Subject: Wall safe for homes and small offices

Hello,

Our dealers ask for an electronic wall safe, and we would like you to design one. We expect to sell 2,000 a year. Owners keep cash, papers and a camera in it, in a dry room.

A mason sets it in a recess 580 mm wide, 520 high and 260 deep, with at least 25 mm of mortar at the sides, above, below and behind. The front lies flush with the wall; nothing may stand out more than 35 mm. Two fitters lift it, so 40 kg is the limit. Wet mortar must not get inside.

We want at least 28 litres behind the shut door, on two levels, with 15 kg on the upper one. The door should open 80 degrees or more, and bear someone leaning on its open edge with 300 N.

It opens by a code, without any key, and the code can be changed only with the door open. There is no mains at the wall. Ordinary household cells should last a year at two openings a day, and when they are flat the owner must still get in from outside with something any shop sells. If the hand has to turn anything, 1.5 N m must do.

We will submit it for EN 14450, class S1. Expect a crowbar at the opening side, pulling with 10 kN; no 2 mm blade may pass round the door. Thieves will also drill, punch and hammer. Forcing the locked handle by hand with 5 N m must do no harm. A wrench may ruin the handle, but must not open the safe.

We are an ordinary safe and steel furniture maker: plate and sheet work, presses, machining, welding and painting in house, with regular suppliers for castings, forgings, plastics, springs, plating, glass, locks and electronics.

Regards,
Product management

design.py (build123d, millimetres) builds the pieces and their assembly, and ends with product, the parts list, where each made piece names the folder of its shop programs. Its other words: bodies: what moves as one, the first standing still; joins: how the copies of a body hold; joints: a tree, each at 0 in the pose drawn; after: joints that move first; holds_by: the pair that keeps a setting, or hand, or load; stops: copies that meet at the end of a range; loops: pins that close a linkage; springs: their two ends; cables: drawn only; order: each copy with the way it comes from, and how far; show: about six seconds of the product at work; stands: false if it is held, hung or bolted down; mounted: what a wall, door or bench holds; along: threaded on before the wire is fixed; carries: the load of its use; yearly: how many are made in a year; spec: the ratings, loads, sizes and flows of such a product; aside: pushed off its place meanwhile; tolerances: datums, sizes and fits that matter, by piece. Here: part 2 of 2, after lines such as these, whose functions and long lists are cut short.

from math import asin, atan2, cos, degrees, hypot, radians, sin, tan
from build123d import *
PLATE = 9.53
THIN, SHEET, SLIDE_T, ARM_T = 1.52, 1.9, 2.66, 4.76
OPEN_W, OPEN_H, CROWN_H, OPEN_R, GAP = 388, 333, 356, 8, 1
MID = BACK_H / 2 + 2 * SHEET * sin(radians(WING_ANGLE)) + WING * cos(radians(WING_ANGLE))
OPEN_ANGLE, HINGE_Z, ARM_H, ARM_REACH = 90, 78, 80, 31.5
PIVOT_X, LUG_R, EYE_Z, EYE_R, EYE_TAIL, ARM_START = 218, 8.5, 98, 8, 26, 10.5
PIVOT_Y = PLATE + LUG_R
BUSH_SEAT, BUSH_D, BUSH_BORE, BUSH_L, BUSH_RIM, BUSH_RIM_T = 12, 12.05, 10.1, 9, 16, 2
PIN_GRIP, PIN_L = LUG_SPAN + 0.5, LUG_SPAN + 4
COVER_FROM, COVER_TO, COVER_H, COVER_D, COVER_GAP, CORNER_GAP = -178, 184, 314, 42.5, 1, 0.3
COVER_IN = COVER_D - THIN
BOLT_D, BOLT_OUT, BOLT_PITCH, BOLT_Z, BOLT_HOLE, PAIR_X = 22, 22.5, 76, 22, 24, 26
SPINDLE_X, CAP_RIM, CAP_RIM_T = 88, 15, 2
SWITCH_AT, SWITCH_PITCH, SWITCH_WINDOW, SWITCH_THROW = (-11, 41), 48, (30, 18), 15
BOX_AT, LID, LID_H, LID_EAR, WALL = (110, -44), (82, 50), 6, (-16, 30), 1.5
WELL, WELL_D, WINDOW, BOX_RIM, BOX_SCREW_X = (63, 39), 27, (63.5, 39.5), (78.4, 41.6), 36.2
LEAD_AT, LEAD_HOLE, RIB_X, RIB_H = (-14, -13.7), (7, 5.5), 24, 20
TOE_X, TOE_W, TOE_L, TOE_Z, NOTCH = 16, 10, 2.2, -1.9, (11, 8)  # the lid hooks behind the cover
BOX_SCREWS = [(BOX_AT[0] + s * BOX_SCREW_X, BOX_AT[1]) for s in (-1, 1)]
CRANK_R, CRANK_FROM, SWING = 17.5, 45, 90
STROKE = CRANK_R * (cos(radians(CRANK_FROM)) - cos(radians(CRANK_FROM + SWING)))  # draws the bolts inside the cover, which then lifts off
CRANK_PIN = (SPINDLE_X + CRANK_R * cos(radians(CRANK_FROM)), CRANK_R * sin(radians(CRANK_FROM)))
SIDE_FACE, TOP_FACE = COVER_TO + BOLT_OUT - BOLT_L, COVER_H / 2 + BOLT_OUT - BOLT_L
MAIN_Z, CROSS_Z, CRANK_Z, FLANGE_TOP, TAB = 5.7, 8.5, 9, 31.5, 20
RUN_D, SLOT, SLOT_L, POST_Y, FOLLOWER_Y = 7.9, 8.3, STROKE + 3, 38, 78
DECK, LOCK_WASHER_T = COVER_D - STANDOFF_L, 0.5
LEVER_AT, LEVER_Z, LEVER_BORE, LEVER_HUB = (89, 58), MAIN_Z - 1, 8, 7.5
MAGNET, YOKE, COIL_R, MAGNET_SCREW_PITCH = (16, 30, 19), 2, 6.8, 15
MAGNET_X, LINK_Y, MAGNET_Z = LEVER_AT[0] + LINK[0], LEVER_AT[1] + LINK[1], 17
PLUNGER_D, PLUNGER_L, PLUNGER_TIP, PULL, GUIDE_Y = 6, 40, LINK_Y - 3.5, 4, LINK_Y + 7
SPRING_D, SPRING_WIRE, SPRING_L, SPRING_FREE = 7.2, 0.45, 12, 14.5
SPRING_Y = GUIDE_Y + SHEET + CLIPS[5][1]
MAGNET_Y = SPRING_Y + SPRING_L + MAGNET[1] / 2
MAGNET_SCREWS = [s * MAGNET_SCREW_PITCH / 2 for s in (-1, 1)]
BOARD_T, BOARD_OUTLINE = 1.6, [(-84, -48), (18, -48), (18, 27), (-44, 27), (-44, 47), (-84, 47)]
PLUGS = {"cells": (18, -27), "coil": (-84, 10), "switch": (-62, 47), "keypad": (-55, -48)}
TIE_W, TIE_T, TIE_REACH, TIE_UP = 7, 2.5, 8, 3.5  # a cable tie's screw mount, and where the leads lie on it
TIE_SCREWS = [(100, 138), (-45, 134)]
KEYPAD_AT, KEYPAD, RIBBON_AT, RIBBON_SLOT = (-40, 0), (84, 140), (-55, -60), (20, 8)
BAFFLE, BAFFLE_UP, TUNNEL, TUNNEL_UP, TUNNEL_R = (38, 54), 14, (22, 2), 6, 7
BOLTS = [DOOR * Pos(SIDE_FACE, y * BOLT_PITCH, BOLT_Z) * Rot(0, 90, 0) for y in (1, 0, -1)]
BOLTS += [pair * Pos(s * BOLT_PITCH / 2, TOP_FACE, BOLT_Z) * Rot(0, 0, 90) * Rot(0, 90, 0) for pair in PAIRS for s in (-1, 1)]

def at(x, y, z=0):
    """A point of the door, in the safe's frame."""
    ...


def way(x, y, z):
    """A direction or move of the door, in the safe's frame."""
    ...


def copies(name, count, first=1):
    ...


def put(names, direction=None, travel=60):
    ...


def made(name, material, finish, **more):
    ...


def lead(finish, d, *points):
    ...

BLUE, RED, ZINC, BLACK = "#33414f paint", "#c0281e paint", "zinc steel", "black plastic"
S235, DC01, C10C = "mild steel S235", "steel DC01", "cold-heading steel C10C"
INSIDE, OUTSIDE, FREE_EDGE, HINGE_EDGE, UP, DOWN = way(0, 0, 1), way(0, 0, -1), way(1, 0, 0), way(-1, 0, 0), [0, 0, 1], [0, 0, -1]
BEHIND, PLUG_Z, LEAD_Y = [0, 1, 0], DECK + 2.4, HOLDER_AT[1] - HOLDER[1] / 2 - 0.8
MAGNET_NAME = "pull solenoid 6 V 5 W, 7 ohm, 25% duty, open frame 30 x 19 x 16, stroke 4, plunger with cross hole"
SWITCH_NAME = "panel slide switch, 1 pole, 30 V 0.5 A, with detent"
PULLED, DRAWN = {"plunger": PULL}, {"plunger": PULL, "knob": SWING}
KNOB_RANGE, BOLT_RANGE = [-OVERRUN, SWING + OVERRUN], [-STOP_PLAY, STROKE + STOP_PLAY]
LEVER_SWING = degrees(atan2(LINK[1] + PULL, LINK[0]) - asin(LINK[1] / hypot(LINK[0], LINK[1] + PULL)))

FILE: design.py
# By bolt: the body that carries it and the way it is thrown; then the shift of bolts and slides when the knob has drawn them
CARRIERS = dict(enumerate([("side bolts", 1, 0)] * 3 + [("top bolts", 0, 1)] * 2 + [("bottom bolts", 0, -1)] * 2, 1))
WITHDRAWN = {name: way(-x * STROKE, -y * STROKE, 0) for n, (_, x, y) in CARRIERS.items() for name in (f"Bolt-{n}", f"Bolt clip-{n}")}
WITHDRAWN |= {"Main slide-1": WITHDRAWN["Bolt-1"], **{f"{name}-{n}": WITHDRAWN[f"Bolt-{2 * n + 2}"] for n in (1, 2) for name in ("Vertical slide", "Drive pin")}}

product = {
    "name": "Electronic wall safe",

    "yearly": 2000,
    "pieces": {
        **made("Frame", S235, BLUE), **made("Shell half", DC01, BLUE), **made("Back", DC01, BLUE),
        **made("Sill keeper", S235, BLUE), **made("Side keeper", S235, BLUE), **made("Hinge lug", S235, BLUE),
        **made("Shelf rail", DC01, BLUE), **made("Shelf", DC01, RED), **made("Door", S235, BLUE),
        **made("Hinge arm", S235, BLUE), **made("Hinge eye", S235, BLUE), **made("Bush", "phosphor bronze", "bronze"),
        **made("Anti-drill plate", "wear steel 450 HB", BLUE), **made("Cover stud", C10C, BLUE), **made("Bolt guide", S235, BLUE),
        **made("Cover", DC01, RED), **made("Guide post", S235, BLUE), **made("Short post", S235, BLUE), **made("Ribbon baffle", S235, BLUE),
        **made("Hinge pin", "free-cutting steel 11SMnPb30", ZINC), **made("Blocking lever", "structural steel S355", ZINC), **made("Lock shield", DC01, ZINC),
        **made("Main slide", S235, ZINC), **made("Vertical slide", S235, ZINC), **made("Crank", "structural steel S355", ZINC),
        **made("Drive pin", C10C, ZINC, set=True), **made("Bolt", "free-cutting steel 11SMnPb30", "nickel"),
        **made("Spindle", "free-cutting steel 11SMnPb30", ZINC), **made("Spindle cap", "brass C360", "brass"),
        **made("Knob", "PA6-GF30", BLACK), **made("Magnet bracket", DC01, ZINC), **made("Plunger spring", "stainless steel 304", "stainless steel"),
        **made("Battery box", "ABS", BLACK), **made("Battery lid", "ABS", BLACK), **made("Control board", "FR4", "green plastic"),
        "Hinge clip": {"bought": "DIN6799 8"},
        "Thick shim": {"bought": "shim ring 10 x 16 x 0.5", "finish": "steel", "material": "steel", "grams": 0.5},
        "Thin shim": {"bought": "shim ring 10 x 16 x 0.3", "finish": "steel", "material": "steel", "grams": 0.3},
        "Cover nut": {"bought": "ISO7040 M8", "finish": ZINC},
        "Post washer": {"bought": "ISO7089 M8"},
        "Post clip": {"bought": "DIN6799 6"},
        "Bolt clip": {"bought": "DIN6799 8"},
        "Crank nut": {"bought": "ISO7040 M8", "finish": ZINC},
        "Cap clip": {"bought": "DIN6799 10"},
        "Plunger clip": {"bought": "DIN6799 5"},
        "Wave spring": {"bought": "multi-turn wave spring for bore 16 and shaft 11, free length 6, 25 N at 3", "finish": "steel", "material": "spring steel", "grams": 1},
        "Spindle washer": {"bought": "ISO7089 M10"},
        "Spindle clip": {"bought": "DIN6799 8"},
        "Knob screw, thread lock": {"bought": "ISO7045 M4x8", "finish": "blackened steel"},
        "Standoff": {"bought": "STANDOFF M3x8"},
        "Standoff screw": {"bought": "ISO7045 M3x8"},
        "Spring washer": {"bought": "DIN137 M3"},  # keeps each dry screw in the cover tight
        "Magnet screw, thread lock": {"bought": "ISO7045 M3x4"},
        "Bracket screw, thread lock": {"bought": "ISO7045 M3x8"},
        "Link pin": {"bought": "spring pin ISO 8752 3 x 14", "finish": "steel", "material": "spring steel", "grams": 0.5},
        "Box screw": {"bought": "ISO7045 M3x10"},
        "Box nut": {"bought": "ISO10511 M3"},
        "Cable tie": {"bought": "cable tie 2.5 on a screw mount 15 x 7, hole 3.4", "finish": "white plastic", "material": "PA6", "grams": 1},
        "Tie screw, thread lock": {"bought": "ISO7045 M3x6"},
        "Lid screw": {"bought": "ISO7045 M3x8", "finish": "blackened steel"},
        "Cell": {"bought": "CELL AA"},
        "Electromagnet": {"bought": MAGNET_NAME, "finish": ZINC, "material": "steel", "grams": 35,
                          "threads": [{"male": False, "d": 3, "pitch": 0.5, "from": [0, y, MAGNET[2] / 2], "to": [0, y, MAGNET[2] / 2 - YOKE]} for y in MAGNET_SCREWS]},
        "Plunger": {"bought": MAGNET_NAME, "finish": "nickel", "material": "steel", "grams": 9},
        "Programming switch": {"bought": SWITCH_NAME, "finish": BLACK, "material": "PA6", "grams": 9},
        "Switch slider": {"bought": SWITCH_NAME, "finish": BLACK, "material": "PA6", "grams": 1},
        "Keypad": {"bought": "adhesive membrane keypad on etched copper flex, 3 x 4 keys, 4 LEDs, 9 V contacts, 16-way copper tail 400 long, 1 A a way",
                   "finish": "dark grey plastic", "material": "PET", "grams": 16},
        "Cell holder": {"bought": "battery holder 4 x AA, 2 x 2, with spring contacts and leads", "finish": BLACK, "material": "PP", "grams": 14},
    },
    "bodies": {
        "body": ["Frame-1"],
        "door": ["Door-1", "Anti-drill plate-1", "Ribbon baffle-1", "Cover-1", "Spindle cap-1", "Cap clip-1", "Magnet bracket-1", "Electromagnet-1",
                 "Plunger spring-1", "Lock shield-1", "Control board-1", "Programming switch-1", "Keypad-1", "Battery box-1", "Cell holder-1",
                 "Battery lid-1", "Lid screw-1", "Wave spring-1", "Thick shim-1", "Thin shim-1", *copies("Hinge arm", 2), *copies("Hinge eye", 2), *copies("Bush", 3),
                 *copies("Cover stud", 6), *copies("Cover nut", 6), *copies("Bolt guide", 7), *copies("Guide post", 2), *copies("Short post", 2),
                 *copies("Post washer", 3), *copies("Post clip", 4), *copies("Standoff", 9), *copies("Standoff screw", 8), *copies("Spring washer", 8),
                 *copies("Magnet screw, thread lock", 2), *copies("Bracket screw, thread lock", 2), *copies("Box screw", 2), *copies("Box nut", 2),
                 *copies("Cable tie", 3), *copies("Tie screw, thread lock", 2), *copies("Cell", 4)],
        "knob": ["Spindle-1", "Crank-1", "Crank nut-1", "Drive pin-3", "Spindle washer-1", "Spindle clip-1", "Knob-1", "Knob screw, thread lock-1"],
        "side bolts": ["Main slide-1"], "top bolts": ["Vertical slide-1", "Drive pin-1"], "bottom bolts": ["Vertical slide-2", "Drive pin-2"],
        **{f"bolt {n}": [f"Bolt-{n}", f"Bolt clip-{n}"] for n in CARRIERS},
        "plunger": ["Plunger-1", "Plunger clip-1", "Link pin-1"],
        "lever": ["Blocking lever-1"],
        "slider": ["Switch slider-1"],
    },

    "joins": [
        # MAG welds
        *[[name, "Frame-1", "weld"] for name in [*copies("Shell half", 2), *copies("Sill keeper", 2), "Side keeper-1", *copies("Hinge lug", 4)]],
        ["Shell half-1", "Shell half-2", "weld"], ["Side keeper-1", "Shell half-1", "weld"], ["Side keeper-1", "Shell half-2", "weld"],
        *[[f"Sill keeper-{n}", f"Shell half-{n}", "weld"] for n in (1, 2)],
        *[[name, "Door-1", "weld"] for name in [*copies("Hinge arm", 2), "Anti-drill plate-1", "Ribbon baffle-1"]],
        *[[f"Hinge eye-{n}", f"Hinge arm-{n}", "weld"] for n in (1, 2)],
        # one unbroken MAG seam round the lips and the corners, which keeps mortar and damp out
        *[[name, "Back-1", "weld"] for name in copies("Shell half", 2)],
        # 4 mm fillets along both faces, in a jig that holds the guides by their bores
        *[[name, "Door-1", "weld"] for name in copies("Bolt guide", 7)],
        # 3 mm fillets round each foot, which stands in its seat
        *[[name, "Door-1", "weld"] for name in copies("Cover stud", 6) + copies("Guide post", 2) + copies("Short post", 2)],
        # spot welds
        *[[name, "Shell half-1", "weld"] for name in copies("Shelf rail", 2)],
        # press fits, clinched standoffs and rivets
        ["Link pin-1", "Plunger-1", "press"],
        ["Bush-1", "Hinge eye-1", "press"], ["Bush-2", "Hinge eye-2", "press"], ["Bush-3", "Door-1", "press"],
        *[[name, "Cover-1", "press"] for name in copies("Standoff", 9)],
        ["Drive pin-1", "Vertical slide-1", "stake"], ["Drive pin-2", "Vertical slide-2", "stake"], ["Drive pin-3", "Crank-1", "stake"],
        *[[name, "Cell holder-1", "snap"] for name in copies("Cell", 4)],  # held by the spring contacts
        *[["Shelf-1", name, "rests"] for name in copies("Shelf rail", 2)],
        ["Keypad-1", "Door-1", "glue"],  # self-adhesive over its whole back, 117 cm2 for 16 g
    ],

    "joints": [
        {"name": "door", "type": "hinge", "on": "body", "moves": "door", "at": [PIVOT_X, PIVOT_Y, MID], "axis": UP,
         "range": [-OPEN_ANGLE, 0], "after": DRAWN, "holds_by": "hand"},
        {"name": "plunger", "type": "slide", "on": "door", "moves": "plunger", "at": at(MAGNET_X, MAGNET_Y, MAGNET_Z), "axis": UP, "range": [0, PULL]},
        {"name": "lever", "type": "hinge", "on": "door", "moves": "lever", "at": at(*LEVER_AT, LEVER_Z), "axis": INSIDE, "range": [0, LEVER_SWING]},
        {"name": "knob", "type": "hinge", "on": "door", "moves": "knob", "at": at(SPINDLE_X, 0), "axis": INSIDE,
         "range": KNOB_RANGE, "after": PULLED, "holds_by": ["Wave spring-1", "Spindle-1"]},
        {"name": "side bolts", "type": "slide", "on": "door", "moves": "side bolts", "at": at(SIDE_FACE, 0, BOLT_Z), "axis": HINGE_EDGE, "range": BOLT_RANGE},
        {"name": "top bolts", "type": "slide", "on": "door", "moves": "top bolts", "at": at(PAIR_X, TOP_FACE, BOLT_Z), "axis": DOWN, "range": BOLT_RANGE},
        {"name": "bottom bolts", "type": "slide", "on": "door", "moves": "bottom bolts", "at": at(PAIR_X, -TOP_FACE, BOLT_Z), "axis": UP, "range": BOLT_RANGE},
        # Each bolt spins freely on its neck, against a saw
        *[{"name": f"bolt {n}", "type": "hinge", "on": body, "moves": f"bolt {n}", "at": list(BOLTS[n - 1].position), "axis": way(x, y, 0)}
          for n, (body, x, y) in CARRIERS.items()],
        {"name": "programming", "type": "slide", "on": "door", "moves": "slider", "at": at(*SWITCH_AT, COVER_D), "axis": FREE_EDGE,
         "range": [0, SWITCH_THROW], "holds_by": ["Switch slider-1", "Programming switch-1"]},
    ],
    "loops": [
        {"between": ["lever", "plunger"], "type": "slot", "at": at(MAGNET_X, LINK_Y, LEVER_Z + ARM_T / 2), "axis": INSIDE, "along": FREE_EDGE},
        {"between": ["side bolts", "knob"], "type": "slot", "at": at(*CRANK_PIN, MAIN_Z + SLIDE_T / 2), "axis": INSIDE, "along": UP},
        *[{"between": ["side bolts", body], "type": "slot", "at": at(PAIR_X, s * FOLLOWER_Y, MAIN_Z + SLIDE_T / 2), "axis": INSIDE, "along": way(1, -s, 0)}
          for body, s in (("top bolts", 1), ("bottom bolts", -1))],
    ],
    "stops": [
        {"joint": "door", "at": -OPEN_ANGLE, "between": ["Door-1", "Sill keeper-1"]},
        {"joint": "door", "at": 0, "between": ["Hinge arm-1", "Frame-1"]},
        *[{"joint": "knob", "at": end, "between": ["Main slide-1", "Short post-1"]} for end in KNOB_RANGE],
        {"joint": "plunger", "at": 0, "between": ["Plunger clip-1", "Magnet bracket-1"]},
        {"joint": "plunger", "at": PULL, "between": ["Plunger-1", "Electromagnet-1"]},
    ],
    "springs": [{"copy": "Plunger spring-1", "from": ["plunger", at(MAGNET_X, SPRING_Y, MAGNET_Z)], "to": ["door", at(MAGNET_X, SPRING_Y + SPRING_L, MAGNET_Z)]}],
    "cables": [
        *[lead(colour, 1.3, ((BOX_AT[0] + 18, LEAD_Y, 42 + s), (-1, 0, 0)), ((BOX_AT[0] - 16 - s, LEAD_Y, 37), (0, 0, -1)),  # a loop lets the holder come out
               ((BOX_AT[0] + 16 - s, LEAD_Y, 27), (0, 0, -1)), ((BOX_AT[0] + LEAD_AT[0] - s, LEAD_Y, COVER_D - WELL_D + WALL), (0, 0, -1)),
               ((82, LEAD_Y + s, 11), (-1, 0, 0)), ((69 + s, LEAD_Y, 24), (-0.3, 0, 1)),
               ((BOX_SCREWS[0][0] - TIE_REACH + s, BOX_AT[1], COVER_IN - TIE_UP), (0, 1, 0)),
               ((PLUGS["cells"][0], PLUGS["cells"][1] + s, PLUG_Z), (-1, 0, 0)))
          for colour, s in (("red rubber", -1), ("black rubber", 1))],
        # The coil's leads lie on the door, under the upper fork. Their loop and that of the keypad's tail lie in the empty
        # room by the hinges, and let the cover stand beside the door while they are plugged in.
        *[lead("blue rubber", 1.3, ((MAGNET_X + s, MAGNET_Y + 10, MAGNET_Z + COIL_R), (0, 0.5, 1)), ((MAGNET_X + s + 3, 126, 20), (0, 0.3, -1)),
               *[((x, y - TIE_REACH + s, TIE_UP), (-1, 0, 0)) for x, y in TIE_SCREWS], ((-125, 105 + s, 14), (-0.7, -1, 0.2)), ((-160 - s, 40, 24), (0, -1, 0.2)),
               ((PLUGS["coil"][0], PLUGS["coil"][1] - s, PLUG_Z), (1, 0, 0))) for s in (-1, 1)],
        *[lead("white rubber", 1.1, ((SWITCH_AT[0] + 5 * s, SWITCH_AT[1], DECK - 10), (0, 0, -1)), ((-40, 62 + s, 24), (-1, 0.3, 0.3)),
               ((PLUGS["switch"][0] - s, PLUGS["switch"][1], PLUG_Z), (0, -1, 0))) for s in (-1, 1)],
        # The keypad's tail is a flat 16-way copper flex, 17 wide, with two ways for the 9 V block's plus and three for its minus
        lead("grey rubber", 1.2, ((*RIBBON_AT, -PLATE), (0, 0, 1)), ((RIBBON_AT[0], RIBBON_AT[1] - 1, -1), (0, -0.5, 1)),
             *[((RIBBON_AT[0], RIBBON_AT[1] - y, TUNNEL[1] / 2), (0, -1, 0)) for y in (5, BAFFLE[1] - BAFFLE_UP)],
             ((-100, -125, 6), (-1, 0, 0)), ((-160, -60, 12), (0, 1, 0)), ((-130, -20, 16), (1, 0, 0)), ((-90, -80, 24), (1, -1, 0.2)),
             ((*PLUGS["keypad"], DECK - BOARD_T - 1.2), (0, 1, 0))),
    ],
    "order": [
        put("Frame-1"),
        put(copies("Hinge lug", 4), BEHIND), put(copies("Sill keeper", 2), BEHIND), put("Side keeper-1", BEHIND),
        {"group": "lower shell", "steps": [put("Shell half-1"), put(copies("Shelf rail", 2), UP)]},
        put("@lower shell", DOWN, 260), put("Shell half-2", UP, 260), put("Back-1", BEHIND),
        {"put": ["Shelf-1"], "path": [[0, 0, 60], [0, -260, 0]]},
        *[{"group": f"fork {n}", "steps": [put(f"Vertical slide-{n}"), put(f"Drive pin-{n}", OUTSIDE, 15)]} for n in (1, 2)],
        {"group": "crank", "steps": [put("Crank-1"), put("Drive pin-3", OUTSIDE, 15)]},
        {"group": "magnet", "steps": [put(["Electromagnet-1", "Plunger-1"]), put("Plunger spring-1", DOWN, 30), put("Plunger clip-1", HINGE_EDGE, 20)]},
        {"group": "blocker", "steps": [put("Magnet bracket-1"), put("@magnet", UP), put(copies("Magnet screw, thread lock", 2), HINGE_EDGE, 15),
                                       put("Link pin-1", OUTSIDE, 20)]},
        {"group": "cells", "steps": [put("Cell holder-1"), put(["Cell-1", "Cell-3"], OUTSIDE, 20), put(["Cell-2", "Cell-4"], INSIDE, 20)]},
        {"group": "cover", "steps": [
            put("Cover-1"), put(copies("Standoff", 9), INSIDE, 15), put("Spindle cap-1", INSIDE, 20),
            {"put": ["Cap clip-1"], "path": [way(20, 0, 0), way(0, 0, -60)]},
            put(["Programming switch-1", "Switch slider-1"], OUTSIDE), put("Control board-1", OUTSIDE), put("Lock shield-1", OUTSIDE),
            put(copies("Spring washer", 8), OUTSIDE), put(copies("Standoff screw", 8), OUTSIDE),
            put("Battery box-1", INSIDE), put(copies("Box screw", 2), INSIDE, 15), put("Cable tie-1", OUTSIDE), put(copies("Box nut", 2), OUTSIDE),
            put("@cells", INSIDE)]},  # the holder's leads are threaded, tied and plugged in here
        {"group": "swan necks", "steps": [put(copies("Hinge arm", 2)), put(copies("Hinge eye", 2), BEHIND)]},
        {"group": "door", "steps": [
            put("Door-1"), put(copies("Guide post", 2) + copies("Short post", 2), INSIDE), put(copies("Cover stud", 6), INSIDE),
            put(["Anti-drill plate-1", "Ribbon baffle-1"], INSIDE), put(copies("Bolt guide", 7), INSIDE), put("@swan necks", INSIDE),
            # the three bushes' seats are drilled and reamed now, when all seams have cooled
            put(copies("Bush", 2), DOWN, 15), put("Bush-3", INSIDE), put("Keypad-1", OUTSIDE),
            put(copies("Cable tie", 2, first=2), INSIDE), put(copies("Tie screw, thread lock", 2), INSIDE),
            put("Wave spring-1", OUTSIDE), put("Spindle-1", OUTSIDE), put("Spindle washer-1", INSIDE),
            {"put": ["Spindle clip-1"], "path": [way(-20, 0, 0), way(0, 0, 60)]},
            # slots, posts, guides and the lever's nose are greased as they go in
            put("Main slide-1", INSIDE), put("@fork 1", INSIDE), put("@fork 2", INSIDE), put("@crank", INSIDE), put("Crank nut-1", INSIDE),  # 8 N m
            put("Blocking lever-1", INSIDE), put(copies("Post washer", 3), INSIDE),
            {"put": copies("Post clip", 4), "path": [way(0, 12, 0), way(0, 0, 60)]},
            put(copies("Bolt", 3), FREE_EDGE), put(copies("Bolt", 2, first=4), UP), put(copies("Bolt", 2, first=6), DOWN), put(copies("Bolt clip", 7), INSIDE),
            put("@blocker", INSIDE), put(copies("Bracket screw, thread lock", 2), INSIDE), put("Knob-1", OUTSIDE), put("Knob screw, thread lock-1", OUTSIDE),
            # coil and keypad are plugged in, the knob draws the bolts, and the cover goes on last
            put("@cover", INSIDE) | {"aside": WITHDRAWN}, put(copies("Cover nut", 6), INSIDE, 20)]},
        {"put": ["@door"], "path": [[-40, 0, 0], [0, -80, 0]]},
        *[{"put": [name], "path": [[0, 25, 0], [-90, 0, 0], [0, -120, 0]]} for name in ("Thick shim-1", "Thin shim-1")],
        {"put": copies("Hinge pin", 2), "path": [[0, 0, PIN_L + 2], [0, 30, 0], [0, 0, -30], [-90, 0, 0], [0, -120, 0]]},
        {"put": copies("Hinge clip", 2), "path": [[0, 25, 0], [-90, 0, 0], [0, -120, 0]]},
        {"put": ["Battery lid-1"], "path": [way(0, TOE_L + 0.1, 0), way(0, 0, 20)]}, put("Lid screw-1", INSIDE, 20),
    ],
    "show": [
        {"move": {"plunger": PULL}, "seconds": 0.2}, {"move": {"knob": SWING}, "seconds": 0.8},
        {"move": {"door": -OPEN_ANGLE}, "seconds": 1.3}, {"move": {"knob": 0}, "seconds": 0.6}, {"move": {"plunger": 0}, "seconds": 0.3},
        {"move": {"plunger": PULL}, "seconds": 0.3}, {"move": {"knob": SWING}, "seconds": 0.6},
        {"move": {"door": 0}, "seconds": 1.3}, {"move": {"knob": 0}, "seconds": 0.7}, {"move": {"plunger": 0}, "seconds": 0.2},
    ],
    "carries": [{"on": ["Shelf-1"], "newtons": 150}],
    "stands": False,
    "mounted": ["Back-1"],  # the shell and the wings are bedded in mortar as well
    "tolerances": {"Bush": {"features": [{"at": [BUSH_D / 2, 0, -BUSH_L / 2], "size": "js7"}]}},  # for its press fit
    "spec": {"grams": 33500, "volts": 6, "watts": 5,
             "loads": [{"joint": "knob", "newton_metres": 5},  # forced by hand
                       {"on": "Door-1", "newtons": 150, "way": OUTSIDE, "at": at(COVER_TO + 5, 0)},  # pushed against its stop
                       {"on": "Door-1", "newtons": 300, "way": DOWN, "at": at(COVER_TO, OPEN_H / 2, -PLATE / 2)}],  # leant on
             "work": [{"drive": "knob", "by": "hand", "out": "side bolts", "travel": 24, "newtons": 30}]},
}
